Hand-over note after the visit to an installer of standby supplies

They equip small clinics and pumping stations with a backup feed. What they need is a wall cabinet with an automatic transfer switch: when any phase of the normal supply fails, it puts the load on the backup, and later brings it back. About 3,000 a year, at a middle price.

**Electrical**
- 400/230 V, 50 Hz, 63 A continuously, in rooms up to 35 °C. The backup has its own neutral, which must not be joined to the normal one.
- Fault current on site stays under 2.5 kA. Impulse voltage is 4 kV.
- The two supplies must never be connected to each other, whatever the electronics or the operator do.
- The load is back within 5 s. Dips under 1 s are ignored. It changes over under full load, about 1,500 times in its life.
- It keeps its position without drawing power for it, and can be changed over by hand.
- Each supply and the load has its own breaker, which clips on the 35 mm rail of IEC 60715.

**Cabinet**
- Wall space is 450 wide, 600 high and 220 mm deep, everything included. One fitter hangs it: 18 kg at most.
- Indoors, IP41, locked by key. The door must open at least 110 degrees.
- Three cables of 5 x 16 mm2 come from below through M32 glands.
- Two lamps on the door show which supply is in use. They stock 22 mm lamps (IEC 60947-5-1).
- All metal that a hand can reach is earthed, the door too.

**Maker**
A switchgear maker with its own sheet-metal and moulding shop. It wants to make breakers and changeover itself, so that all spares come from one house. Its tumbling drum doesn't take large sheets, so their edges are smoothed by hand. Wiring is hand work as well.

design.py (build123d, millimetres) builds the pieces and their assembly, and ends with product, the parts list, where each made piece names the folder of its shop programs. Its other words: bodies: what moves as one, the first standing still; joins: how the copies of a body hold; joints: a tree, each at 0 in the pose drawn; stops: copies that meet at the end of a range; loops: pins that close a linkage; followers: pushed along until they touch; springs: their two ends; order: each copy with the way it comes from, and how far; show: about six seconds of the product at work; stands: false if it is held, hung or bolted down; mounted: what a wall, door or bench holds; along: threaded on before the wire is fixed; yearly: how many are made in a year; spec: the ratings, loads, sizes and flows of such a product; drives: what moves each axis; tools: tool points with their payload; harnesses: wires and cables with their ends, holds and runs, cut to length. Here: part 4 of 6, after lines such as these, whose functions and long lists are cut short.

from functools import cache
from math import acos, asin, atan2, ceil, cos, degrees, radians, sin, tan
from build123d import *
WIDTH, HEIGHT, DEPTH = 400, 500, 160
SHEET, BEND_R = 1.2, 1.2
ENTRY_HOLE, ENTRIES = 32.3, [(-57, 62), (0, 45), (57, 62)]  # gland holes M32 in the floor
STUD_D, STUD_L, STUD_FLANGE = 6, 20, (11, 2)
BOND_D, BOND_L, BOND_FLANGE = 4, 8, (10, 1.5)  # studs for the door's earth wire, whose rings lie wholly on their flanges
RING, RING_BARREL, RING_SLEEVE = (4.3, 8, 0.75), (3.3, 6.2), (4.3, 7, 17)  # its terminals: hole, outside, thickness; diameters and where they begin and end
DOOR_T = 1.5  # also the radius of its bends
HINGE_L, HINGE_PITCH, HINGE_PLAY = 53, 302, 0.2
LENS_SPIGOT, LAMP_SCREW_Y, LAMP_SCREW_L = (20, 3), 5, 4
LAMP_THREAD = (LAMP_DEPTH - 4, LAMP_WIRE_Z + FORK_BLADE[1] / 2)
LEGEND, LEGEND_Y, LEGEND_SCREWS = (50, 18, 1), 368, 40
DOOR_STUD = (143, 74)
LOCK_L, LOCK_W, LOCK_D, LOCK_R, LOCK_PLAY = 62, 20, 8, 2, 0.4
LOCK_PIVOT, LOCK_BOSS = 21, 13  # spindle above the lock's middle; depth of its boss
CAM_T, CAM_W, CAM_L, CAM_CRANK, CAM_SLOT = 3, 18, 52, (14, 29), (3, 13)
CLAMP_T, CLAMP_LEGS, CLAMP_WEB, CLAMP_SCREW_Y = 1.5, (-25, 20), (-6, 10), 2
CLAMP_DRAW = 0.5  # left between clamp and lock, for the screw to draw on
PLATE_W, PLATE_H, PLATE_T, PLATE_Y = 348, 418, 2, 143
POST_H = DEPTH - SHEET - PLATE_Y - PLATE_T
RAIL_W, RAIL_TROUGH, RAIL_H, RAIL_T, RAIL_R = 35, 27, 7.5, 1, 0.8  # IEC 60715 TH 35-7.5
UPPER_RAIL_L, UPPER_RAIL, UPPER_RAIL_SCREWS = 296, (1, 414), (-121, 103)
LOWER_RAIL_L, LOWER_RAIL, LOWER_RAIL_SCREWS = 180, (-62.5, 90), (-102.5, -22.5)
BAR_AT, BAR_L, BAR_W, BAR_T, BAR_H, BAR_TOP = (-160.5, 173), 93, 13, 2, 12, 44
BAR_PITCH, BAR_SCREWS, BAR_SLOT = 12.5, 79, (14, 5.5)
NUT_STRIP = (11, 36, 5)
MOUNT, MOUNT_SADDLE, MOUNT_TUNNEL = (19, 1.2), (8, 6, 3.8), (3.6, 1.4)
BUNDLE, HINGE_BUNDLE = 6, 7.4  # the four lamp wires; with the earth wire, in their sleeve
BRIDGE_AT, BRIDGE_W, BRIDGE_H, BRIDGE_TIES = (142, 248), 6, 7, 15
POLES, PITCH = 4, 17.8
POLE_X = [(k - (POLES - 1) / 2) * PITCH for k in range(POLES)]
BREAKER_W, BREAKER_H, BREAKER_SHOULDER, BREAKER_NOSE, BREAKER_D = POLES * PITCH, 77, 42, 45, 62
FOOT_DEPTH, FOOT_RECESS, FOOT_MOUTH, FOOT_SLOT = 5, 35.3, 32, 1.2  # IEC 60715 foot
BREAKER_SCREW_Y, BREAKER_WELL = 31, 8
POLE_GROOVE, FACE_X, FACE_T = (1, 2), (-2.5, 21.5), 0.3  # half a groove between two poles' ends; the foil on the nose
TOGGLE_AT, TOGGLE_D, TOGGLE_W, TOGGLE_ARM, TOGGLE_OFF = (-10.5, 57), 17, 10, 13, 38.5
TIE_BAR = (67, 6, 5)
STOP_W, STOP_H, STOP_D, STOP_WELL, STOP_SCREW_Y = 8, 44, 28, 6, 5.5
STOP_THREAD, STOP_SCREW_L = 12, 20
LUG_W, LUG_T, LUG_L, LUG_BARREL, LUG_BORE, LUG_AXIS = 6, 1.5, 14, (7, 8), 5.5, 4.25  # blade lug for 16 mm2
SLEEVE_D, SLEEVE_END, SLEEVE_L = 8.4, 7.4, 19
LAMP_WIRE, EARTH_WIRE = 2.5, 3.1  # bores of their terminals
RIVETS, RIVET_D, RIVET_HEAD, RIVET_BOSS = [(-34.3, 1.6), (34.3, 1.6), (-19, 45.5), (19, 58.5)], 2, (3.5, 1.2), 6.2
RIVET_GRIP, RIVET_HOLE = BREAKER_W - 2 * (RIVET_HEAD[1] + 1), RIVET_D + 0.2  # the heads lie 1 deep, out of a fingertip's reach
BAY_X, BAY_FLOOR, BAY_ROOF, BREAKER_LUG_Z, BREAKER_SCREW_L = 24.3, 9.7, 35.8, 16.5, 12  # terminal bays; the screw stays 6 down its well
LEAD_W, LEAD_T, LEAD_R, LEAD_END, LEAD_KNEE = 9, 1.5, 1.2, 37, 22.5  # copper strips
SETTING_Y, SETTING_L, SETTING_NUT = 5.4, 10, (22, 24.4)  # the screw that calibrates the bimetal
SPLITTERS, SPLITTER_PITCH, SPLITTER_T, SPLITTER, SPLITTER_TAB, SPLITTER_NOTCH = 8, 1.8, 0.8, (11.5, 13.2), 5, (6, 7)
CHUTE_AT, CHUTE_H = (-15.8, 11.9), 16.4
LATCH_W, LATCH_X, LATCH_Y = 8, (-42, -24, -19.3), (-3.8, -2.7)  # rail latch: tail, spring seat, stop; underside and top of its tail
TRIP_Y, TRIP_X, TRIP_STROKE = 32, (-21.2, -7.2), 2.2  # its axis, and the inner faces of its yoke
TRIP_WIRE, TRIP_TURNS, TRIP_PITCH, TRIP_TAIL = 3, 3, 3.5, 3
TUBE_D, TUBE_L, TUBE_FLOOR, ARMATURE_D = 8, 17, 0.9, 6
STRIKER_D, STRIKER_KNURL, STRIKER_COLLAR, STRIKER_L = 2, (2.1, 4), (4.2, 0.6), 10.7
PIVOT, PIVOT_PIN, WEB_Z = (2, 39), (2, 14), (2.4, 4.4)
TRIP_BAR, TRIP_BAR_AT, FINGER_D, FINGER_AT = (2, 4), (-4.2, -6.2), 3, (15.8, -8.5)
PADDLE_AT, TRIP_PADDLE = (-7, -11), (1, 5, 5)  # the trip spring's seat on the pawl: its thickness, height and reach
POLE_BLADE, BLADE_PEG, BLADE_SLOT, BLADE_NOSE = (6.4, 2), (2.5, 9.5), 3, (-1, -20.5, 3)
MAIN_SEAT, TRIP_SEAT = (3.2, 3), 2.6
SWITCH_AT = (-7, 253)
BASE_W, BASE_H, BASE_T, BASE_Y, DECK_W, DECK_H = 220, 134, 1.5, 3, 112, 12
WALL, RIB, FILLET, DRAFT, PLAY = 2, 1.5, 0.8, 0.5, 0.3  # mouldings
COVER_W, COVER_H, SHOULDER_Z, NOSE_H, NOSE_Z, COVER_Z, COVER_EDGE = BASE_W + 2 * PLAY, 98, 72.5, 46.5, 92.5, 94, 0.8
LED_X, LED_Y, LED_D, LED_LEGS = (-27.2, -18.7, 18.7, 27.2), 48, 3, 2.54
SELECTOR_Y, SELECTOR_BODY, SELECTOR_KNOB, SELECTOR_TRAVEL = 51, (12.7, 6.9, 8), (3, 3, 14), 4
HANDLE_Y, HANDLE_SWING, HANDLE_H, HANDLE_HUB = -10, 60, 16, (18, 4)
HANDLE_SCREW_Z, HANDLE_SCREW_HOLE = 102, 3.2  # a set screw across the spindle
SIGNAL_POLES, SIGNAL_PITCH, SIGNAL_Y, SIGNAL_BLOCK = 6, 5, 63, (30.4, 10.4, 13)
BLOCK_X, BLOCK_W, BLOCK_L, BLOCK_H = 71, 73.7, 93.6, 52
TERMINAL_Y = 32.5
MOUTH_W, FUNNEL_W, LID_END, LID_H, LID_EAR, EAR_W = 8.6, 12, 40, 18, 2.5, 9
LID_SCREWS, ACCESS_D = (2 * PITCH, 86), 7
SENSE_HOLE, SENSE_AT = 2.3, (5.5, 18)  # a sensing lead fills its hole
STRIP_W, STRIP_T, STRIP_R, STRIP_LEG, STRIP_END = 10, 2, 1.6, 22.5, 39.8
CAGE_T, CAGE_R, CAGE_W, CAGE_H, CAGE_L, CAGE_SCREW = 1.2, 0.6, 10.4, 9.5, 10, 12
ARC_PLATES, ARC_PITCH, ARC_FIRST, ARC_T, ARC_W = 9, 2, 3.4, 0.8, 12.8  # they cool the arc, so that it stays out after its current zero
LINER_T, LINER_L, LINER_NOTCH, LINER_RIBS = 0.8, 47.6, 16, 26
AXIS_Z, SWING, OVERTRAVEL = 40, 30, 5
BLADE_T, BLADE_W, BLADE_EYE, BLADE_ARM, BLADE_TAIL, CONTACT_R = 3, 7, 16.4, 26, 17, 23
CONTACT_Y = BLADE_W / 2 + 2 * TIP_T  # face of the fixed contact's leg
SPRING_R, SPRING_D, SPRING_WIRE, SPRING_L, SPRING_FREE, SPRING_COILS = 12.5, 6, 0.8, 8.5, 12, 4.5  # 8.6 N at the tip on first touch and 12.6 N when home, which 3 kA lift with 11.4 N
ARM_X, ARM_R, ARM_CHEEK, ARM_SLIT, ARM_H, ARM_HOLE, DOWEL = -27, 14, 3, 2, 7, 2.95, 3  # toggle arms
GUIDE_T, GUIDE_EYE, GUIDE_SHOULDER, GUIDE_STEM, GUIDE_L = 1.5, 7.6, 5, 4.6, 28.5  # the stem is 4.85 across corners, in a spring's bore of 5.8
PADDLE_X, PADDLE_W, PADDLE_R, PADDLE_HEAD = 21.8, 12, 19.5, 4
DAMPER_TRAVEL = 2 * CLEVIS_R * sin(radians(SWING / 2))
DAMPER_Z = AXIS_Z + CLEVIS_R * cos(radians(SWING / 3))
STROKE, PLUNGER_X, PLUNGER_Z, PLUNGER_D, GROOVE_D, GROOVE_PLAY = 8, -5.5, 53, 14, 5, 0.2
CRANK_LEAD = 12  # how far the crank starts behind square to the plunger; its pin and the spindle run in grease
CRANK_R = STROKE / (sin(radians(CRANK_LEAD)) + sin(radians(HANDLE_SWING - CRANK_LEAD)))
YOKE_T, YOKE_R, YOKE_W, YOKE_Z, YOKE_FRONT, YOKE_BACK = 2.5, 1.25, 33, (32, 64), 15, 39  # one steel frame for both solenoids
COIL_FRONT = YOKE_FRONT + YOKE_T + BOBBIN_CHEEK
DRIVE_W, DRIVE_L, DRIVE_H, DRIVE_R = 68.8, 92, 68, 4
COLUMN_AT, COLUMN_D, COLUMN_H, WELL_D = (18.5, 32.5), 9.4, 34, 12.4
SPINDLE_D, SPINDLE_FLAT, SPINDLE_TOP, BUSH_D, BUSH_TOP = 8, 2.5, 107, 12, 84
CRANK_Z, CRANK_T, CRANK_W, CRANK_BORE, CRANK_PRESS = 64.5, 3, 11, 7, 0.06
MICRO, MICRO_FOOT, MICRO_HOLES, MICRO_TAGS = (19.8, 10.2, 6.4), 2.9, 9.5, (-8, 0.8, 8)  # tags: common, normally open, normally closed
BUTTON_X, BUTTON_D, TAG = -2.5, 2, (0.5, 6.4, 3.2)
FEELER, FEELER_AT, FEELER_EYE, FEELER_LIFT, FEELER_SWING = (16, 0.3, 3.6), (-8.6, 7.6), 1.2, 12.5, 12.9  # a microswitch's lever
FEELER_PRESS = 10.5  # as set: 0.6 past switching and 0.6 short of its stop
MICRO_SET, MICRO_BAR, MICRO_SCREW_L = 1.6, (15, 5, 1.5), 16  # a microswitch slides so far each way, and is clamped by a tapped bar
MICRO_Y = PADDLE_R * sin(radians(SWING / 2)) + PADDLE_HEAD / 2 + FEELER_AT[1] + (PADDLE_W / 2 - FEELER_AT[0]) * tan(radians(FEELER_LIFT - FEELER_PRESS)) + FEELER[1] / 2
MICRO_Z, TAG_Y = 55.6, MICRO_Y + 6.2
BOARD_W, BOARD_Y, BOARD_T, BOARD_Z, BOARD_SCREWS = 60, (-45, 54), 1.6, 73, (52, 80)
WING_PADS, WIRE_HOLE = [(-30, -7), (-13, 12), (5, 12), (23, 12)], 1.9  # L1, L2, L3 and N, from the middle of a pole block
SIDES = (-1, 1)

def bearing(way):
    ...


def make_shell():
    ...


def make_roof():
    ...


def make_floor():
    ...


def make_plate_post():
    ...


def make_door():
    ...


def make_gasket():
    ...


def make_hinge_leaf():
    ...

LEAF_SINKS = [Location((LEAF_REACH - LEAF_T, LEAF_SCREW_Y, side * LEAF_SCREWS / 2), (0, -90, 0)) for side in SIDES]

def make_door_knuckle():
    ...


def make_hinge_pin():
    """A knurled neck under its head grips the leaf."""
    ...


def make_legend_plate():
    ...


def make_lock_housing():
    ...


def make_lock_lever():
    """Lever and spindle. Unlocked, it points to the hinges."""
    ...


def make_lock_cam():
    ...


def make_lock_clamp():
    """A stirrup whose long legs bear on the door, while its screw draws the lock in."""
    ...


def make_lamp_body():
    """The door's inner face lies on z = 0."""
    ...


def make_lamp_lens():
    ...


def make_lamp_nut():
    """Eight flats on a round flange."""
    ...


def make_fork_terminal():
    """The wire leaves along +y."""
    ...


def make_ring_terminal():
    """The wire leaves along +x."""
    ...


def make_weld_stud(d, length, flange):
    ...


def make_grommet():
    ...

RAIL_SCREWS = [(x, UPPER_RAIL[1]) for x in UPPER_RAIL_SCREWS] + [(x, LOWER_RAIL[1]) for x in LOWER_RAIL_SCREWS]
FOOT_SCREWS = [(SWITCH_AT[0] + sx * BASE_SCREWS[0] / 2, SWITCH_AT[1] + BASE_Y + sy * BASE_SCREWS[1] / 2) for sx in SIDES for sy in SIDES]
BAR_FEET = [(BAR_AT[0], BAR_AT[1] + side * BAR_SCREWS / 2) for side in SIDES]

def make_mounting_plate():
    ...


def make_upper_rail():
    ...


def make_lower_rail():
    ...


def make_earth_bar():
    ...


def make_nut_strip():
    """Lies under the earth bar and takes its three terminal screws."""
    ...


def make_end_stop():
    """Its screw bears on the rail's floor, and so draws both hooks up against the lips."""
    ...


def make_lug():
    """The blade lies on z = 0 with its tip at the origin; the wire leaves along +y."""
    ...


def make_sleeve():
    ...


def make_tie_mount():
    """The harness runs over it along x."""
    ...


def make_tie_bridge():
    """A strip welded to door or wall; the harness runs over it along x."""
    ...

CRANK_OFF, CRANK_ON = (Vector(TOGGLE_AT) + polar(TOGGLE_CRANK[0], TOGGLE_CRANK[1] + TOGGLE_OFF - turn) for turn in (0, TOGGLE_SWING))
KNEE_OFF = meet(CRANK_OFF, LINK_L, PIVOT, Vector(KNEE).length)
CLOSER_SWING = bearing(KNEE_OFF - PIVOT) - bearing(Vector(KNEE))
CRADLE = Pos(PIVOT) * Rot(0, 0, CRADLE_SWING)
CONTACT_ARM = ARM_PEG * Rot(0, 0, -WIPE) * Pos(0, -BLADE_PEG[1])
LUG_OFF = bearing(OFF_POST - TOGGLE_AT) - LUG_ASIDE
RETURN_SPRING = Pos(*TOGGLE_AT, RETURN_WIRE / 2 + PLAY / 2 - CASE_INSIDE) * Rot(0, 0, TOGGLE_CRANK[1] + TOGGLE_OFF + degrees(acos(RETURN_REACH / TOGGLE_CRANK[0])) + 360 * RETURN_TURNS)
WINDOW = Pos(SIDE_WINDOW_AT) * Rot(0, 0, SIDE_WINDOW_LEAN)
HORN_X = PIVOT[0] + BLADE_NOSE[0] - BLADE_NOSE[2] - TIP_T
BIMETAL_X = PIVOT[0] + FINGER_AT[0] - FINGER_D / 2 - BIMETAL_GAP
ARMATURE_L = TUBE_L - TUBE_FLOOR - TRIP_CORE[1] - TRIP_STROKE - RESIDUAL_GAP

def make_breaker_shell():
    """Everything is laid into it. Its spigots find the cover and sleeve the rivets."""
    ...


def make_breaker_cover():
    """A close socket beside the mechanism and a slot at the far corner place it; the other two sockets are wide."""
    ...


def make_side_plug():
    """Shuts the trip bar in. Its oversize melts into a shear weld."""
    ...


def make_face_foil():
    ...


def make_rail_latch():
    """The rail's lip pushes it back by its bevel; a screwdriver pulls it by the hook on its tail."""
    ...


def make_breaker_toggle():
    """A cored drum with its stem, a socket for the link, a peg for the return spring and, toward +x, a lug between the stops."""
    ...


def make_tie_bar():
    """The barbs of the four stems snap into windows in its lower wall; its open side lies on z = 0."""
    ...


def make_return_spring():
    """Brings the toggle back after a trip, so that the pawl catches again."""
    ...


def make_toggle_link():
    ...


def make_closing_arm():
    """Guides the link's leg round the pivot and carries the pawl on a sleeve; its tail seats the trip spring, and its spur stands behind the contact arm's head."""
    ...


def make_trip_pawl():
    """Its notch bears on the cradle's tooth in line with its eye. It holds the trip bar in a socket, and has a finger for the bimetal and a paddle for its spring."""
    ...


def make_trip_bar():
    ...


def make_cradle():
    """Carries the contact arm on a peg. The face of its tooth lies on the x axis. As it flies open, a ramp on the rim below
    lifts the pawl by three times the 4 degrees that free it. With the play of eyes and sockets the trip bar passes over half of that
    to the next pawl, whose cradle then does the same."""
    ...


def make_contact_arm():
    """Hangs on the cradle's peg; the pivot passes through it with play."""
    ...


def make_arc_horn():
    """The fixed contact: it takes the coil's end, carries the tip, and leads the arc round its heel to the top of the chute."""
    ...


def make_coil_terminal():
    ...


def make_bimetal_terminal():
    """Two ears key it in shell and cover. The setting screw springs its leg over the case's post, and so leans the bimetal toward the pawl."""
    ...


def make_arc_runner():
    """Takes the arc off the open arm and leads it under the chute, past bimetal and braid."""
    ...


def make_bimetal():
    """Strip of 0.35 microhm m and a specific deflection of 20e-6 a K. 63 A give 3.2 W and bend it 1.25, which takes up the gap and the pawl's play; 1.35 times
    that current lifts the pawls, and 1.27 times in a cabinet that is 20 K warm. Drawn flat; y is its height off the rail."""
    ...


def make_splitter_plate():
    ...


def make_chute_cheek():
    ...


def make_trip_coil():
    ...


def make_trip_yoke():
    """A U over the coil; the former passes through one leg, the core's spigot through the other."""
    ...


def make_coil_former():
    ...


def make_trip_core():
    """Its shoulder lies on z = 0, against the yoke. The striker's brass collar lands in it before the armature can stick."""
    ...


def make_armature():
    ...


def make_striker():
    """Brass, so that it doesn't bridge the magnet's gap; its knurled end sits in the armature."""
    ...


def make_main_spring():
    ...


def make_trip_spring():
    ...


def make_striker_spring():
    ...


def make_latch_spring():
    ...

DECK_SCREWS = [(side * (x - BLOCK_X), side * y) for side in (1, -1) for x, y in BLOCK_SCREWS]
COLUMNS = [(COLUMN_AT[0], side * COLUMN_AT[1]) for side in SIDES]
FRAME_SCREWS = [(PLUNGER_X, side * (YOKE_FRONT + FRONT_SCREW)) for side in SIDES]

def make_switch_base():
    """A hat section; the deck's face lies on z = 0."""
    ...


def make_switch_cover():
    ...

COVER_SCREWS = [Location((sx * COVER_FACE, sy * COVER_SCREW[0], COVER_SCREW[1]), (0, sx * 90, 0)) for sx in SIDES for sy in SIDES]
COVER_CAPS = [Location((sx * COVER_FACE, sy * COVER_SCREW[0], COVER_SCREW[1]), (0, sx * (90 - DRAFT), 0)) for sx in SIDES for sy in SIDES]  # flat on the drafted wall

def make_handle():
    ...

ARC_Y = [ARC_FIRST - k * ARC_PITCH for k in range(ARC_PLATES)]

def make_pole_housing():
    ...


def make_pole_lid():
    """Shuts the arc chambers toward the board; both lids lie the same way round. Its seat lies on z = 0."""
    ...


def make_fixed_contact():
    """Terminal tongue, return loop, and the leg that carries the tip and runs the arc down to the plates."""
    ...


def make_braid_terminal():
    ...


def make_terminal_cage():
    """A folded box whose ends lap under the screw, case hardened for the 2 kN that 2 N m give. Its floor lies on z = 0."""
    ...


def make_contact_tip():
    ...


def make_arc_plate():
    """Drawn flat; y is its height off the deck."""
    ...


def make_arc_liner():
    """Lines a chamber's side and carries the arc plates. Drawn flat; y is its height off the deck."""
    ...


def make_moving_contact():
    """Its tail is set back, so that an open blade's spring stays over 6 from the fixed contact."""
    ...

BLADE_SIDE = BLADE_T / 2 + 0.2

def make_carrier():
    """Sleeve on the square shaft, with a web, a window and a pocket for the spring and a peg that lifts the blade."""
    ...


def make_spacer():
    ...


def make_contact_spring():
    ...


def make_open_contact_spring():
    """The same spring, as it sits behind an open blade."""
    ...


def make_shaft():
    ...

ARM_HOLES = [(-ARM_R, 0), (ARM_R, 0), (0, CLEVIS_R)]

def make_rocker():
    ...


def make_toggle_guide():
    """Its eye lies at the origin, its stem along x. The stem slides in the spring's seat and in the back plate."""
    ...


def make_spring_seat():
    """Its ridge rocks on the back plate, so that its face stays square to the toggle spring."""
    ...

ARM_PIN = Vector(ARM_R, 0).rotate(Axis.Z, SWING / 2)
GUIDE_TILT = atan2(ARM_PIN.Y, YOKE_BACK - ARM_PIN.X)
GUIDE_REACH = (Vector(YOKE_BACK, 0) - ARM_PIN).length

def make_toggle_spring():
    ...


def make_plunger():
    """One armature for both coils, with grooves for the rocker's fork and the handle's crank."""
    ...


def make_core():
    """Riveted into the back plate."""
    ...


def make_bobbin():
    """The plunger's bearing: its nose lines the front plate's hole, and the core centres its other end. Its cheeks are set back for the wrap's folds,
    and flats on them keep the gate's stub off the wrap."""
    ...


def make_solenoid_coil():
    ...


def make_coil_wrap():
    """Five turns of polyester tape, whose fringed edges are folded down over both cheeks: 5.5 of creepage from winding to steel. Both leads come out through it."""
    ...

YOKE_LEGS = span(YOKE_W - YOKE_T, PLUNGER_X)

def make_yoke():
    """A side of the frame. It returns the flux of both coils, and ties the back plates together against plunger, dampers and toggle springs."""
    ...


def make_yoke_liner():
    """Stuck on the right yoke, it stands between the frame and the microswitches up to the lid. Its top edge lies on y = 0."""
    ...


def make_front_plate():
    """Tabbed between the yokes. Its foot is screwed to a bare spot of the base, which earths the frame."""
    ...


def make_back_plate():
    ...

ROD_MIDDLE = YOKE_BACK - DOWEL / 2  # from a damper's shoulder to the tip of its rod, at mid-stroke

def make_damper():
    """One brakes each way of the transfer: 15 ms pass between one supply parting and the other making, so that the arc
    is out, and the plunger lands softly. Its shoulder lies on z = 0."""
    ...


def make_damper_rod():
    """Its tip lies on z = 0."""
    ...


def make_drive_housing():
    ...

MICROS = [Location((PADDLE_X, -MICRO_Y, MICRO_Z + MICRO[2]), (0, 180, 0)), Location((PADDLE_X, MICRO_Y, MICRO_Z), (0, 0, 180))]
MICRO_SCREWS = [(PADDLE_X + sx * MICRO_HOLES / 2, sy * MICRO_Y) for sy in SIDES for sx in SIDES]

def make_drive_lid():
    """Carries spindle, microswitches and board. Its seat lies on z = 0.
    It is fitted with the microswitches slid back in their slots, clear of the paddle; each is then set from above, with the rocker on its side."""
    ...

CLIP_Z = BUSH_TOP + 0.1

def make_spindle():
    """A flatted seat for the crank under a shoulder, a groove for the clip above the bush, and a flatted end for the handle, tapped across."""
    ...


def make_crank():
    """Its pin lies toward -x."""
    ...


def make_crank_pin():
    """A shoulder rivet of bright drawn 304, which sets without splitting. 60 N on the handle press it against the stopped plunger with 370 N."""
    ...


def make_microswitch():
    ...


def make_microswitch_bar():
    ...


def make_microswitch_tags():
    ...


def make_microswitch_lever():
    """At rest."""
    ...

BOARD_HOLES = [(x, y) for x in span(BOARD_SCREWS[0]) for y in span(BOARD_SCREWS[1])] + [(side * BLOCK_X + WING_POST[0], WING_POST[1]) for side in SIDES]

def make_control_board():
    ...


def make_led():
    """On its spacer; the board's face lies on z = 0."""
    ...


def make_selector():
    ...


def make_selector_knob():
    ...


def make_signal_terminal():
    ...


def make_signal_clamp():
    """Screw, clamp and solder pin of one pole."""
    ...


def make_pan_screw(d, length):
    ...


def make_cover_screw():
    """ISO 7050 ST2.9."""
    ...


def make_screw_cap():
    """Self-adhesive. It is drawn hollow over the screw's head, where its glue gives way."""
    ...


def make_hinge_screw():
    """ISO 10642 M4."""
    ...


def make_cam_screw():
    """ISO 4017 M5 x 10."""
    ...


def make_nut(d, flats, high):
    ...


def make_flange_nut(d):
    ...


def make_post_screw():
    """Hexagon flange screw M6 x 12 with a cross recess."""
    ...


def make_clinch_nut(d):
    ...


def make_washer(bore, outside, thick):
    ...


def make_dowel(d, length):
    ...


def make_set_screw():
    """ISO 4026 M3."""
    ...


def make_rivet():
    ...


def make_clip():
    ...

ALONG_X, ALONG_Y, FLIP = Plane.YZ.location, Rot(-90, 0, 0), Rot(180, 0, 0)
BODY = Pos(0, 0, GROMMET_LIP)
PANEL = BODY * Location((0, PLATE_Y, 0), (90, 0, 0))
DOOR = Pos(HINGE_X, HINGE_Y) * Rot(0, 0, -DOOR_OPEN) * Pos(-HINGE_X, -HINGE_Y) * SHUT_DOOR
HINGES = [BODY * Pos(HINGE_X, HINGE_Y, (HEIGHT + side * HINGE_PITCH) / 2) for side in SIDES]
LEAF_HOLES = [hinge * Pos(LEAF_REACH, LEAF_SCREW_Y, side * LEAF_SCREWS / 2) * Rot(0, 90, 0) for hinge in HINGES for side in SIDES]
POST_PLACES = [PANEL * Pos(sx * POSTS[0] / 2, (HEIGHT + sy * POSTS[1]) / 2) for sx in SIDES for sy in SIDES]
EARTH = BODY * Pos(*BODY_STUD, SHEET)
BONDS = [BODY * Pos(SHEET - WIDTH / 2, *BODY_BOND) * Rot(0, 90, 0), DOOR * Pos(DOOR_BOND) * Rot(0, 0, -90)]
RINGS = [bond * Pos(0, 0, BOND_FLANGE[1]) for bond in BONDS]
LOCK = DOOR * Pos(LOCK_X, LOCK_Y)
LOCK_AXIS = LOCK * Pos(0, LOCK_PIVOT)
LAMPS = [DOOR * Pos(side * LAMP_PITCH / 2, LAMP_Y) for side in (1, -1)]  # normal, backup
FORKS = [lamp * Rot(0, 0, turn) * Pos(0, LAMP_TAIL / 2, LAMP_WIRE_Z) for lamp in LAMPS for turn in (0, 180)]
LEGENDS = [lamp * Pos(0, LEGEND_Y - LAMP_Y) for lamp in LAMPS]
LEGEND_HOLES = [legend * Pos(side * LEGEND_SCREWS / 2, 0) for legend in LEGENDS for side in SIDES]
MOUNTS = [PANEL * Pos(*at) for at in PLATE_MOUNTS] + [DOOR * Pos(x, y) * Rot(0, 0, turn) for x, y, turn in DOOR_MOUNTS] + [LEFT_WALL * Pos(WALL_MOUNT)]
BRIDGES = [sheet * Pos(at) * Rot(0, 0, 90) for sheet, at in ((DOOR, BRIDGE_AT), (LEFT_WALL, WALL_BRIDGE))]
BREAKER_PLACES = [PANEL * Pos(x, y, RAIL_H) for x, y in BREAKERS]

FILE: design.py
END_STOPS = [place * Pos(side * (BREAKER_W + STOP_W) / 2, 0) for place in BREAKER_PLACES for side in SIDES]
BREAKER_POLES = [place * Pos(x, 0) * ALONG_X for place in BREAKER_PLACES for x in POLE_X]
MIDDLES = [place * ALONG_X for place in BREAKER_PLACES]
OUTER_POLES = [place for k, place in enumerate(BREAKER_POLES) if k % POLES in (0, POLES - 1)]
# A breaker's terminals, each pole's lower one first; those toward the switch hold a lug
POLE_TERMINALS = [(place * Pos(x, end * BREAKER_SCREW_Y, BREAKER_LUG_Z + LUG_T), end == wired) for place, wired in zip(BREAKER_PLACES, (-1, -1, 1)) for x in POLE_X for end in SIDES]
# Within a pole, switched off
TOGGLE = Pos(TOGGLE_AT) * Rot(0, 0, TOGGLE_OFF)
LINK = Pos(CRANK_OFF) * Rot(0, 0, bearing(KNEE_OFF - CRANK_OFF))
CLOSER = Pos(PIVOT) * Rot(0, 0, CLOSER_SWING)
TRIP_AXIS = Pos(TRIP_X[1], TRIP_Y) * Rot(0, 90, 0)
ARMATURE = TRIP_AXIS * Pos(0, 0, TUBE_FLOOR + ARMATURE_L - TUBE_L)
SETTING = Pos(0, SETTING_Y) * Rot(0, 90, 0)
MAIN_SPRING_AT = Pos(PIVOT) * Pos(MAIN_SEAT) * Rot(0, 90, 0)
TRIP_SPRING_AT = CLOSER * Pos(TRIP_SEAT, PADDLE_AT[1], -sum(WEB_Z) / 2) * Rot(0, -90, 0)
STRIKER_SPRING_AT = ARMATURE * Pos(0, 0, STRIKER_COLLAR[1])
LATCH_SPRING_AT = Pos(LATCH_X[1], LATCH_Y[1] / 2) * Rot(0, -90, 0)

DECK = PANEL * Pos(*SWITCH_AT, DECK_H)
BLOCKS = [DECK * Rot(0, 0, turn) * Pos(-BLOCK_X, 0) for turn in (0, 180)]  # normal, backup: one moulding, turned end for end
POLE_PLACES = [place * Pos(x, 0) for place in BLOCKS for x in POLE_X]
CARRIERS = [place * Pos(0, 0, AXIS_Z) * ALONG_X * Rot(0, 0, -SWING * (k >= POLES)) for k, place in enumerate(POLE_PLACES)]
BLADES = [place * Rot(0, 0, OVERTRAVEL * (k >= POLES)) for k, place in enumerate(CARRIERS)]
SPRINGS = [place * Pos(SPRING_L, SPRING_R) * Rot(0, -90, 0) for place in CARRIERS]
TERMINALS = [place * Pos(0, end * TERMINAL_Y, BLOCK_H) for end in (1, -1) for place in POLE_PLACES]  # at the fixed contacts, then at the braids
TIPS = [*[place * Pos(0, CONTACT_Y, AXIS_Z - CONTACT_R) * Rot(90, 0, 0) for place in POLE_PLACES], *[blade * Pos(BLADE_W / 2, -CONTACT_R) * Rot(0, 90, 0) for blade in BLADES],
        *[pole * Pos(HORN_X, PIVOT[1] + BLADE_NOSE[1]) * Rot(0, 90, 0) for pole in BREAKER_POLES]]
CAGE_LUGS = [1] * 2 * POLES + [2] * POLES + [1] * POLES  # the normal block's outputs also take the jumpers
ROCKER = DECK * Pos(0, 0, AXIS_Z) * Rot(SWING / 2, 0, 0)
ARMS = [DECK * Pos(ARM_X, 0, AXIS_Z) * ALONG_X * Rot(0, 0, turn) for turn in (180, 0)]
GUIDES = [arm * Pos(ARM_PIN) * Rot(0, 0, -degrees(GUIDE_TILT)) for arm in ARMS]
TOGGLE_SPRINGS = [guide * Pos(GUIDE_SHOULDER, 0) * Rot(0, 90, 0) for guide in GUIDES]
SEATS = [guide * Pos(GUIDE_REACH, 0) * Rot(0, 90, 0) for guide in GUIDES]
DAMPERS = [DECK * Pos(ARM_X, end * YOKE_BACK, DAMPER_Z) * Rot(end * 90, 0, 0) for end in SIDES]
DAMPER_RODS = [damper * Pos(0, 0, ROD_MIDDLE + end * DAMPER_TRAVEL / 2) for damper, end in zip(DAMPERS, SIDES)]
SOLENOID = DECK * Pos(PLUNGER_X, 0, PLUNGER_Z)
SOLENOIDS = [SOLENOID * Rot(0, 0, turn) for turn in (180, 0)]  # normal below, backup above
SPINDLE = DECK * Pos(0, HANDLE_Y) * Rot(0, 0, HANDLE_SWING / 2)
CRANK = DECK * Pos(0, HANDLE_Y, CRANK_Z) * Rot(0, 0, CRANK_LEAD)
FEELER_HINGE = Pos(*FEELER_AT, MICRO[2] / 2)
FEELERS = [DECK * place * FEELER_HINGE * Rot(0, 0, -pressed) for place, pressed in zip(MICROS, (FEELER_PRESS, 0))]
BOARD = DECK * Pos(0, 0, BOARD_Z + BOARD_T)
SIGNALS = [BOARD * Pos((k - (SIGNAL_POLES - 1) / 2) * SIGNAL_PITCH, SIGNAL_Y) for k in range(SIGNAL_POLES)]

BREAKER_LUG, SWITCH_LUG, LUG_Z = BREAKER_H / 2 + 0.6 - LUG_L, TERMINAL_Y - CAGE_L / 2, BLOCK_H - STRIP_T - LUG_T
LUG_ROWS = [
    (BREAKER_PLACES[0] * Pos(0, -BREAKER_LUG, BREAKER_LUG_Z), Rot(0, 0, 180)), (DECK * Pos(-BLOCK_X, SWITCH_LUG, LUG_Z), Pos()),  # normal feed
    (BREAKER_PLACES[1] * Pos(0, -BREAKER_LUG, BREAKER_LUG_Z), Rot(0, 0, 180)), (DECK * Pos(BLOCK_X, SWITCH_LUG, LUG_Z), Pos()),  # backup feed
    (DECK * Pos(-BLOCK_X, -SWITCH_LUG, LUG_Z), Rot(0, 0, 180)), (BREAKER_PLACES[2] * Pos(0, BREAKER_LUG, BREAKER_LUG_Z), Pos()),  # load
    (DECK * Pos(BLOCK_X, -SWITCH_LUG, LUG_Z + LUG_T), FLIP), (DECK * Pos(-BLOCK_X, -SWITCH_LUG, LUG_Z), FLIP),  # jumpers
]
LUGS = [row * Pos(x, 0) * turn for row, turn in LUG_ROWS for x in POLE_X]
SLEEVES = [lug * Pos(0, LUG_L, LUG_AXIS) * ALONG_Y for lug in LUGS]


def copies(piece, places, then=Pos()):
    return [place * then * piece for place in places]


if __name__ == "__main__":
    assembly = Compound(children=[
        BODY * Pos(0, 0, HEIGHT / 2) * make_shell(),  # Shell-1
        BODY * Pos(0, 0, HEIGHT) * Rot(0, 180, 0) * make_roof(),  # Roof-1
        BODY * make_floor(),  # Floor-1
        *copies(make_plate_post(), POST_PLACES, Pos(0, 0, -PLATE_T - POST_H)),  # Plate post
        *copies(make_weld_stud(STUD_D, STUD_L, STUD_FLANGE), [EARTH, DOOR * Pos(*DOOR_STUD)]),  # Earth stud
        EARTH * Pos(0, 0, STUD_FLANGE[1]) * make_flange_nut(6),  # Earth nut-1
        *copies(make_weld_stud(BOND_D, BOND_L, BOND_FLANGE), BONDS),  # Bond stud
        *copies(make_ring_terminal(), RINGS),  # Ring terminal
        *copies(make_flange_nut(BOND_D), RINGS, Pos(0, 0, RING[2])),  # Bond nut

        *copies(make_grommet(), [BODY * Pos(at) for at in ENTRIES]),  # Grommet
        *copies(make_hinge_leaf(), HINGES),  # Hinge leaf
        *copies(make_hinge_screw(), [hinge * sink for hinge in HINGES for sink in LEAF_SINKS]),  # Hinge screw
        *copies(make_flange_nut(4), LEAF_HOLES, Pos(0, 0, SHEET)),  # Hinge nut
        *copies(make_hinge_pin(), [HINGES[0] * FLIP, HINGES[1]], Pos(0, 0, -HINGE_L / 2)),  # Hinge pin

        DOOR * Pos(0, HEIGHT / 2) * make_door(),  # Door-1
        DOOR * Pos(0, HEIGHT / 2) * make_gasket(),  # Gasket-1
        *copies(make_door_knuckle(), HINGES),  # Door knuckle
        LOCK * make_lock_housing(),  # Lock housing-1
        LOCK * make_lock_clamp(),  # Lock clamp-1
        LOCK * Pos(0, CLAMP_SCREW_Y, LOCK_D + CLAMP_DRAW + CLAMP_T) * make_pan_screw(4, 8),  # Clamp screw-1
        LOCK_AXIS * make_lock_lever(),  # Lock lever-1
        LOCK_AXIS * Pos(0, 0, LOCK_BOSS) * make_lock_cam(),  # Lock cam-1
        LOCK_AXIS * Pos(0, 0, LOCK_BOSS + CAM_T) * make_washer(5.3, 10, 1),  # Cam washer-1
        LOCK_AXIS * Pos(0, 0, LOCK_BOSS + CAM_T + 1) * make_cam_screw(),  # Cam screw-1
        *copies(make_lamp_body(), LAMPS),  # Lamp body
        *copies(make_lamp_nut(), LAMPS),  # Lamp nut
        LAMPS[0] * make_lamp_lens(),  # Green lens-1
        LAMPS[1] * make_lamp_lens(),  # Red lens-1
        *copies(make_fork_terminal(), FORKS),  # Fork terminal
        *copies(make_pan_screw(3, LAMP_SCREW_L), [lamp * Pos(0, side * LAMP_SCREW_Y, LAMP_THREAD[1] + LAMP_SCREW_L) for lamp in LAMPS for side in SIDES]),  # Lamp screw
        *copies(make_legend_plate(), LEGENDS, Pos(0, 0, -DOOR_T - LEGEND[2])),  # Legend plate
        *copies(make_pan_screw(3, 8), LEGEND_HOLES, Pos(0, 0, -DOOR_T - LEGEND[2]) * FLIP),  # Legend screw
        *copies(make_nut(3, 5.5, 2.4), LEGEND_HOLES),  # Legend nut
        *copies(make_tie_mount(), MOUNTS),  # Tie mount
        *copies(make_tie_bridge(), BRIDGES),  # Tie bridge

        PANEL * Pos(0, HEIGHT / 2) * make_mounting_plate(),  # Mounting plate-1
        *copies(make_clinch_nut(4), [PANEL * Pos(*at, -PLATE_T) for at in RAIL_SCREWS + FOOT_SCREWS], FLIP),  # Plate nut
        *copies(make_clinch_nut(5), [PANEL * Pos(*at, -PLATE_T) for at in BAR_FEET], FLIP),  # Bar nut
        *copies(make_post_screw(), POST_PLACES),  # Post screw
        PANEL * Pos(*UPPER_RAIL) * make_upper_rail(),  # Upper rail-1
        PANEL * Pos(*LOWER_RAIL) * make_lower_rail(),  # Lower rail-1
        *copies(make_pan_screw(4, 6), [PANEL * Pos(*at, RAIL_T) for at in RAIL_SCREWS] + [PANEL * Pos(*at, BASE_T) for at in FOOT_SCREWS]),  # Plate screw
        PANEL * Pos(*BAR_AT) * make_earth_bar(),  # Earth bar-1
        PANEL * Pos(*BAR_AT, BAR_H - BAR_T - NUT_STRIP[2]) * make_nut_strip(),  # Nut strip-1
        *copies(make_pan_screw(5, 8), [PANEL * Pos(*at, BAR_T) for at in BAR_FEET] + [PANEL * Pos(BAR_AT[0], BAR_AT[1] + k * BAR_PITCH, BAR_H) for k in (-1, 0, 1)]),  # Earth screw
        *copies(make_end_stop(), END_STOPS, Pos(0, 0, FOOT_SLOT - RAIL_T)),  # End stop
        *copies(make_pan_screw(3, STOP_SCREW_L), END_STOPS, Pos(0, STOP_SCREW_Y, RAIL_T - RAIL_H + STOP_SCREW_L)),  # End stop screw
        *copies(make_lug(), LUGS),  # Lug
        *copies(make_sleeve(), SLEEVES[0::POLES]),  # Yellow sleeve
        *copies(make_sleeve(), SLEEVES[1::POLES]),  # Green sleeve
        *copies(make_sleeve(), SLEEVES[2::POLES]),  # Red sleeve
        *copies(make_sleeve(), SLEEVES[3::POLES]),  # Blue sleeve

        *copies(make_breaker_shell(), BREAKER_POLES),  # Breaker shell
        *copies(make_breaker_cover(), BREAKER_POLES),  # Breaker cover
        *copies(make_rivet(), [middle * Pos(*at, RIVET_GRIP / 2) for middle in MIDDLES for at in RIVETS]),  # Breaker rivet
        *copies(make_side_plug(), [middle * WINDOW * turn for middle in MIDDLES for turn in (Pos(), FLIP)], Pos(0, 0, -BREAKER_W / 2)),  # Side plug
        *copies(make_face_foil(), BREAKER_PLACES, Pos(0, sum(FACE_X) / 2, BREAKER_D)),  # Face foil
        *copies(make_rail_latch(), OUTER_POLES),  # Rail latch
        *copies(make_latch_spring(), OUTER_POLES, LATCH_SPRING_AT),  # Latch spring
        *copies(make_dowel(*PIVOT_PIN), [pole * Pos(*at, -PIVOT_PIN[1] / 2) for pole in BREAKER_POLES for at in (TOGGLE_AT, PIVOT)]),  # Breaker pin
        *copies(make_breaker_toggle(), BREAKER_POLES, Pos(TOGGLE_AT) * Rot(0, 0, LUG_OFF)),  # Breaker toggle
        *copies(make_tie_bar(), MIDDLES, TOGGLE * Pos(0, TOGGLE_ARM - TIE_BAR[2] / 2) * Plane.ZX.location),  # Tie bar
        *copies(make_return_spring(), BREAKER_POLES, RETURN_SPRING),  # Return spring
        *copies(make_toggle_link(), BREAKER_POLES, LINK),  # Toggle link
        *copies(make_closing_arm(), BREAKER_POLES, CLOSER),  # Closing arm
        *copies(make_trip_pawl(), BREAKER_POLES, CLOSER),  # Trip pawl
        *copies(make_trip_spring(), BREAKER_POLES, TRIP_SPRING_AT),  # Trip spring
        *copies(make_trip_bar(), MIDDLES, CLOSER * Pos(TRIP_BAR_AT)),  # Trip bar
        *copies(make_cradle(), BREAKER_POLES, CRADLE),  # Cradle
        *copies(make_contact_arm(), BREAKER_POLES, CONTACT_ARM),  # Contact arm
        *copies(make_main_spring(), BREAKER_POLES, MAIN_SPRING_AT),  # Main spring
        *copies(make_arc_horn(), BREAKER_POLES),  # Arc horn
        *copies(make_trip_coil(), BREAKER_POLES, TRIP_AXIS * Pos(0, 0, (TRIP_X[0] - TRIP_X[1] - TRIP_TURNS * TRIP_PITCH) / 2) * Rot(0, 0, -90)),  # Trip coil
        *copies(make_coil_terminal(), BREAKER_POLES),  # Coil terminal
        *copies(make_trip_yoke(), BREAKER_POLES, Pos(0, TRIP_Y)),  # Trip yoke
        *copies(make_coil_former(), BREAKER_POLES, TRIP_AXIS * Pos(0, 0, -TUBE_L)),  # Coil former
        *copies(make_trip_core(), BREAKER_POLES, TRIP_AXIS),  # Trip core
        *copies(make_armature(), BREAKER_POLES, ARMATURE),  # Armature
        *copies(make_striker(), BREAKER_POLES, ARMATURE),  # Striker
        *copies(make_striker_spring(), BREAKER_POLES, STRIKER_SPRING_AT),  # Striker spring
        *copies(make_bimetal_terminal(), BREAKER_POLES),  # Bimetal terminal
        *copies(make_bimetal(), BREAKER_POLES, Pos(BIMETAL_X, 0) * Rot(0, -90, 0)),  # Bimetal
        *copies(make_set_screw(), BREAKER_POLES, SETTING * Pos(0, 0, BIMETAL_X + LEAD_T + SETTING_L)),  # Setting screw
        *copies(make_nut(3, 5.5, 2.4), BREAKER_POLES, SETTING * Pos(0, 0, SETTING_NUT[0])),  # Setting nut
        *copies(make_arc_runner(), BREAKER_POLES),  # Arc runner
        *copies(make_splitter_plate(), [pole * Pos(CHUTE_AT) * at for pole in BREAKER_POLES for at in GridLocations(0, SPLITTER_PITCH, 1, SPLITTERS)], ALONG_Y),  # Splitter plate
        *copies(make_chute_cheek(), [pole * Pos(*CHUTE_AT, side * (SPLITTER[1] + LINER_T) / 2) for pole in BREAKER_POLES for side in SIDES]),  # Chute cheek
        *copies(make_pan_screw(5, BREAKER_SCREW_L), [place for place, _ in POLE_TERMINALS], Pos(0, 0, LEAD_T + BREAKER_SCREW_L)),  # Breaker screw

        DECK * make_switch_base(),  # Switch base-1
        *copies(make_clinch_nut(4), [DECK * Pos(*at, -BASE_T) * FLIP for at in COLUMNS]),  # Clinch nut
        DECK * make_switch_cover(),  # Switch cover-1
        *copies(make_cover_screw(), [DECK * place for place in COVER_SCREWS]),  # Cover screw
        *copies(make_screw_cap(), [DECK * place for place in COVER_CAPS]),  # Screw cap
        SPINDLE * Pos(0, 0, COVER_Z + PLAY) * make_handle(),  # Handle-1
        SPINDLE * Pos(SPINDLE_D / 2 - 0.07 - SETTING_L, 0, HANDLE_SCREW_Z) * Rot(0, -90, 0) * make_set_screw(),  # Handle screw-1
        *copies(make_pole_housing(), BLOCKS),  # Pole housing
        *copies(make_pan_screw(2.9, 9.5), [DECK * Pos(*at, -BASE_T) * FLIP for at in DECK_SCREWS]),  # Deck screw
        *copies(make_pole_lid(), [DECK * Pos(side * BLOCK_X, 0, BLOCK_H) for side in SIDES]),  # Pole lid
        *copies(make_pan_screw(2.9, 9.5), [place * hole for place in BLOCKS for hole in GridLocations(*LID_SCREWS, 2, 2)], Pos(0, 0, BLOCK_H + LID_EAR)),  # Lid screw
        *copies(make_fixed_contact(), POLE_PLACES),  # Fixed contact
        *copies(make_braid_terminal(), POLE_PLACES),  # Braid terminal
        *copies(make_terminal_cage(), [place * Pos(0, 0, -STRIP_T - lugs * LUG_T) for place, lugs in zip(TERMINALS, CAGE_LUGS)] + [place * Pos(0, 0, -lugs * LUG_T) for place, lugs in POLE_TERMINALS]),  # Terminal cage
        *copies(make_pan_screw(5, CAGE_SCREW), TERMINALS, Pos(0, 0, CAGE_SCREW)),  # Terminal screw
        *copies(make_contact_tip(), TIPS),  # Contact tip
        *copies(make_arc_plate(), [place * Pos(0, y) for place in POLE_PLACES for y in ARC_Y], Rot(90, 0, 0)),  # Arc plate
        *copies(make_arc_liner(), [place * Pos(side * (ARC_W + LINER_T) / 2, 0) for place in POLE_PLACES for side in SIDES], ALONG_X),  # Arc liner

        ROCKER * make_shaft(),  # Shaft-1
        ROCKER * make_rocker(),  # Rocker-1
        *copies(make_carrier(), CARRIERS),  # Carrier
        *copies(make_spacer(), CARRIERS, Pos(0, 0, BLADE_SIDE)),  # Spacer
        *copies(make_moving_contact(), BLADES),  # Moving contact
        *copies(make_contact_spring(), SPRINGS[:POLES]),  # Contact spring
        *copies(make_open_contact_spring(), SPRINGS[POLES:]),  # Open contact spring
        *copies(make_toggle_guide(), GUIDES),  # Toggle guide
        *copies(make_dowel(DOWEL, 2 * ARM_CHEEK + ARM_SLIT), [ROCKER * Pos(ARM_X - ARM_CHEEK - ARM_SLIT / 2, *at) for at in ARM_HOLES], ALONG_X),  # Arm pin
        *copies(make_toggle_spring(), TOGGLE_SPRINGS),  # Toggle spring
        *copies(make_spring_seat(), SEATS),  # Spring seat

        DECK * make_drive_housing(),  # Drive housing-1
        SOLENOID * Pos(0, -STROKE / 2) * ALONG_Y * make_plunger(),  # Plunger-1
        *copies(make_yoke(), [DECK * Pos(x, 0) for x in YOKE_LEGS], ALONG_X),  # Yoke
        DECK * Pos(PLUNGER_X + YOKE_W / 2, 0, DRIVE_H - PLAY) * ALONG_X * make_yoke_liner(),  # Yoke liner-1
        *copies(make_front_plate(), SOLENOIDS, Pos(0, YOKE_FRONT, -PLUNGER_Z)),  # Front plate
        *copies(make_clinch_nut(4), [DECK * Pos(*at, YOKE_T) for at in FRAME_SCREWS]),  # Frame nut
        *copies(make_pan_screw(4, 8), [DECK * Pos(*at, -BASE_T) * FLIP for at in FRAME_SCREWS]),  # Frame screw
        *copies(make_bobbin(), SOLENOIDS, Pos(0, YOKE_FRONT + YOKE_T) * ALONG_Y),  # Bobbin
        *copies(make_solenoid_coil(), SOLENOIDS, Pos(0, COIL_FRONT) * ALONG_Y),  # Solenoid coil
        *copies(make_coil_wrap(), SOLENOIDS, Pos(0, YOKE_FRONT + YOKE_T) * ALONG_Y),  # Coil wrap
        *copies(make_core(), SOLENOIDS, Pos(0, YOKE_BACK) * Rot(90, 0, 0)),  # Core
        *copies(make_back_plate(), [DECK * Pos(0, end * (YOKE_BACK + YOKE_T / 2)) * Rot(90, 0, 0) for end in SIDES]),  # Back plate
        *copies(make_damper(), DAMPERS),  # Damper
        *copies(make_damper_rod(), DAMPER_RODS),  # Damper rod
        DECK * Pos(0, 0, DRIVE_H) * make_drive_lid(),  # Drive lid-1
        *copies(make_pan_screw(4, 40), [DECK * Pos(*at, COLUMN_H + WALL) for at in COLUMNS]),  # Column screw
        SPINDLE * Pos(0, 0, CRANK_Z) * make_spindle(),  # Spindle-1
        SPINDLE * Pos(0, 0, CLIP_Z) * make_clip(),  # Spindle clip-1
        CRANK * make_crank(),  # Crank-1
        CRANK * Pos(-CRANK_R, 0) * make_crank_pin(),  # Crank pin-1
        *copies(make_microswitch(), [DECK * place for place in MICROS]),  # Microswitch
        *copies(make_microswitch_tags(), [DECK * place for place in MICROS]),  # Microswitch tags
        *copies(make_microswitch_lever(), FEELERS, FEELER_HINGE.inverse()),  # Microswitch lever
        *copies(make_microswitch_bar(), [DECK * Pos(PADDLE_X, side * MICRO_Y, MICRO_Z - MICRO_BAR[2]) for side in SIDES]),  # Microswitch bar
        *copies(make_pan_screw(2, MICRO_SCREW_L), [DECK * Pos(*at, DRIVE_H + WALL) for at in MICRO_SCREWS]),  # Microswitch screw

        DECK * Pos(0, 0, BOARD_Z) * make_control_board(),  # Control board-1

        *copies(make_pan_screw(2.9, 9.5), [BOARD * Pos(at) for at in BOARD_HOLES]),  # Board screw
        *copies(make_led(), [BOARD * Pos(x, LED_Y) for x in LED_X]),  # LED
        BOARD * Pos(0, SELECTOR_Y) * make_selector(),  # Selector-1
        BOARD * Pos(SELECTOR_TRAVEL / 2, SELECTOR_Y) * make_selector_knob(),  # Selector knob-1
        BOARD * Pos(0, SIGNAL_Y) * make_signal_terminal(),  # Signal terminal-1
        *copies(make_signal_clamp(), SIGNALS),  # Signal clamp
    ])


# ---------------------------------------------------------------- wiring

X, Y, Z = Vector(1, 0, 0), Vector(0, 1, 0), Vector(0, 0, 1)
PHASES, PHASE_COLOURS = ("L1", "L2", "L3", "N"), ("yellow", "green", "red", "blue")
SUPPLIES = [("Normal", "A"), ("Backup", "B")]  # with the start of their nets' names
AMPS, FUSE_AMPS, LAMP_AMPS, SENSE_AMPS = 63, 1.6, 0.02, 0.001
DRESS_STEP, FERRULE_COLLAR, WELD_BEAD = 25, 5, 1  # degrees between the points of a bend; where a wire comes free of its end

# Power wires. A row: its name, its net, and the numbers of the cages at both ends, from the left
POWER_KIND, POWER_R = "16 mm2 105 C flex 600 V black", 17.5
POWER_ROWS = [("Normal feed", "A", (17, 19, 21, 23), (1, 2, 3, 4)), ("Backup feed", "B", (25, 27, 29, 31), (16, 15, 14, 13)),
              ("Load", "OUT", (9, 10, 11, 12), (34, 36, 38, 40)), ("Jumper", "OUT", (8, 7, 6, 5), (9, 10, 11, 12))]
WIRE_LOOPS, LOOP_NECK = [(336, 9.5), (336, -7.5), (156, 7.5)], 11  # normal, backup, load: a loop's middle, and how far it winds aside; the corner before the breaker's sleeve
JUMPER_RAMPS = [(22, -9), (26, 4), (37, 13), (52, 21)]  # how far along and forward each jumper goes from the backup block to its layer

# Sensing leads: no fuse is ahead of them, so they are short, kept apart, and insulated for 200 C (IEC 61439-1, 8.6.4)
SENSE_KIND, SENSE_R = "1.5 mm2 PTFE 600 V", 5.4
SENSE_WELD, SENSE_CRANK, SENSE_ARCH = (4, 23.5, 51.6), (60.5, 65.4), 85  # on a strip's knee; heights of the crank to the lid's hole, and of the arch over the wing's edge

# Leads of coils and microswitches
LEAD_KIND, LEAD_BEND = "0.5 mm2 PTFE 600 V", 4.2
COIL_WIRES, MICRO_WIRES = {"PLUS": "brown", "MINUS": "grey"}, {"L": "red", "USE": "white", "CALL": "black"}  # the microswitch's in the order of its tags
DRIVE_PINS = [("L", "USE", "CALL", "PLUS", "MINUS"), ("PLUS", "MINUS", "CALL", "USE", "L")]  # of J102 and J202
DRIVE_MOUTH, LEAD_BIGHT = (30, BOARD_Z + BOARD_T + 5), (19.5, 89)  # y and z of the terminals' mouths, and of the slack that lets a ferrule in
LEAD_BRANCH = (9.5, 77.5)  # x and z: a microswitch's leads pass between two ferrules, and part over the slot
LEAD_CRANKS, TAG_TOP = [(72, 71.5), (72, 69), (75, 70.5)], MICRO_Z + (MICRO[2] + TAG[2]) / 2  # heights of each one's corners at the slot and over its tag

# Door harness
LAMP_KIND, EARTH_KIND = "0.75 mm2 flex black", "1.5 mm2 flex green-yellow"
LAMP_PINS = {"A": (2, 3), "B": (6, 5)}  # phase and neutral in the signal terminal, J1 of the board
HARNESS_R, HARNESS_SWEEP = 9, 18  # the bundle's tight and wide bends
PAIR_R, SIGNAL_DROP = 7.2, 335  # the bends of one lamp's pair; where it turns back from the signal terminal to the plate
BRIDGE_Z, SINGLE_Z = BRIDGE_H + HINGE_BUNDLE / 2, MOUNT_SADDLE[2] + LAMP_WIRE / 2  # the sleeve on a bridge; the one wire on the door's last mount
HINGE_SLACK = 235  # free between the two bridges
EARTH_TAIL = 42  # from each bridge to its ring
HINGE_LOOP = [(-187, 22, 226), (-182, 14, 202), (-176, 2, 178), (-174, -14, 162), (-181, -32, 157), (-196, -46, 168), (-208, -54, 192), (-212, -57, 216)]  # out round the collar
LAMP_BRANCH, LAMP_BRANCH_R, FORK_LEAD = 2, 6, 8  # how far past a lamp its wires leave the bundle; their bend there; their straight run into a fork
LAMP_LOOPS = [(471, 10, 16, (1, 32), 14), (327, 26, 31, (8, 33), 22)]  # upper and lower: the crown; how far past the lamp it turns off and bellies out; its other corner's x and z; its radius

# Braids: their ends are compacted and resistance welded
ROPE_KIND, BRAID_WELD = "bare copper rope 2.5 mm2 flex, brown", 3  # a weld's length
BRAID_ROPES, BRAID_L, BRAID_FOOT, BRAID_BOW = 4, 48, 32.5, (-15, 63)  # in the switch: free length; its lower end, over the rib that holds the terminal's leg; y and z of its bow
POLE_ROPES, POLE_BRAID_L = 3, 17  # in a breaker
POLE_BRAID_AT, POLE_BRAID_ANGLE = -2.5, -65  # where and how it leaves the arm


def spot(place, x=0, y=0, z=0):
    return [round(v, 3) for v in (place * Pos(x, y, z)).position]


def heading(place, way):
    return [round(v, 4) for v in ((place * Pos(way)).position - place.position).normalized()]


def dressed(start, end, place, corners, r=0, **more):
    """A run that is bent by hand round the corners between its two ends, on this radius or on a corner's own fourth number."""
    radii, corners, points = [(*corner, r)[3] for corner in corners], [Vector(tuple(corner)[:3]) for corner in corners], []
    for a, p, b, radius in zip(corners, corners[1:], corners[2:], radii[1:]):
        come, go = (p - a).normalized(), (b - p).normalized()
        turn = come.get_angle(go)
        centre, steps = p + (go - come).normalized() * radius / cos(radians(turn / 2)), ceil(turn / DRESS_STEP)
        arm = (p - come * radius * tan(radians(turn / 2)) - centre) / cos(radians(turn / steps / 2))
        points += [centre + arm.rotate(Axis((0, 0, 0), come.cross(go)), turn * (k + 0.5) / steps) for k in range(steps)]
    length = sum((b - a).length for a, b in zip(corners[:1] + points, points + corners[-1:]))
    return {"via": [start, round(length), *[spot(place, *p) for p in points], end], "dressed": True, **more}


def wire_end(on, by, place, at, out, **more):
    return {"on": on, "by": by, "at": spot(place, *at), "out": heading(place, out), **more}


def board_end(reference, out):
    return {"board": "Control board-1", "ref": reference, "out": heading(BOARD, out)}


def on_panel(place, *at):
    return (PANEL.inverse() * place * Pos(*at)).position


def wire_loop(switch, breaker, middle, aside):
    """The corners of one turn in front of the switch's terminal: it gives the stiff wire the travel that its blades need to go in."""
    way = 1 if breaker.Y > switch.Y else -1
    far, near, front = middle + way * POWER_R, middle - way * POWER_R, switch.Z + 2 * POWER_R
    return [switch, (switch.X, far, switch.Z), (switch.X + aside / 3, far, front), (switch.X + 2 * aside / 3, near, front), (switch.X + aside, near, switch.Z + POWER_R / 2),
            breaker - Y * way * (SLEEVE_L - LUG_BARREL[1] + LOOP_NECK), breaker]


def jumper(k, right, left):
    """The jumpers run one behind another under the switch, and behind the load's wires."""
    y, (out, forward), (home, back) = right.Y - SLEEVE_L + LUG_BARREL[1] - POWER_R, JUMPER_RAMPS[k], JUMPER_RAMPS[-1 - k]
    return [right, (right.X, y, right.Z), (right.X - out, y, right.Z + forward), (left.X + home, y, left.Z - back), (left.X, y, left.Z), left]


def wire_lugs(row, k):
    return [(2 * row + end) * POLES + k for end in (0, 1)]


def power_wire(row, k):
    """Both sleeves are threaded on before the lugs are crimped."""
    name, net, *cages = POWER_ROWS[row]
    lugs, barrel = wire_lugs(row, k), (0, LUG_L + LUG_BARREL[1], LUG_AXIS)
    start, end = [on_panel(LUGS[n], *barrel) for n in lugs]
    if name == "Jumper":
        corners = jumper(k, start, end)
    elif name == "Load":
        corners = wire_loop(start, end, *WIRE_LOOPS[row])
    else:
        corners = wire_loop(end, start, *WIRE_LOOPS[row])[::-1]
    return {"name": f"{name} {PHASES[k]}", "after": f"@wire end {lugs[-1] + 1}",
            "ends": {side: wire_end(f"Terminal cage-{cage[k]}", "screw", LUGS[n], barrel, Y, drawn=f"Lug-{n + 1}", fitted_in_place=True) for side, n, cage in zip(("in", "out"), lugs, cages)},
            "runs": [dressed("in", "out", PANEL, corners, POWER_R)],
            "wires": [[f"{net}_{PHASES[k]}", "in.1", "out.1", POWER_KIND, AMPS]]}


def sensing_lead(n, k):
    """Welded to a supply strip before that is laid in. The lid goes over it, and it is soldered into the board's wing from above."""
    (name, net), pad, phase = SUPPLIES[n], WING_PADS[k], PHASES[k]
    wing, strip = DECK * Pos(SIDES[n] * BLOCK_X, 0), (f"Fixed contact-{k + 1}", f"Braid terminal-{2 * POLES - k}")[n]
    weld, hole = (POLE_X[k] + SENSE_WELD[0], SENSE_WELD[1]), (POLE_X[k] + SENSE_AT[0], SENSE_AT[1])
    corners = [(*weld, SENSE_WELD[2] + WELD_BEAD), (*weld, SENSE_CRANK[0]), (*hole, SENSE_CRANK[1]), (*hole, SENSE_ARCH), (*pad, SENSE_ARCH), (*pad, BOARD_Z + BOARD_T + WELD_BEAD)]
    return {"name": f"{name} sensing {phase}", "after": "Board screw-1",
            "ends": {"strip": wire_end(strip, "weld", wing, (*weld, SENSE_WELD[2]), Z, after=strip), "pad": board_end(f"J{n + 1}1{k + 1}", Z)},
            "runs": [dressed("strip", "pad", wing, corners, SENSE_R)],
            "wires": [[f"{net}_{phase}" if k else f"{net}_L1>{net}_IN", "strip.1", "pad.1", f"{SENSE_KIND} {PHASE_COLOURS[k]}", FUSE_AMPS if phase in ("L1", "N") else SENSE_AMPS]]}
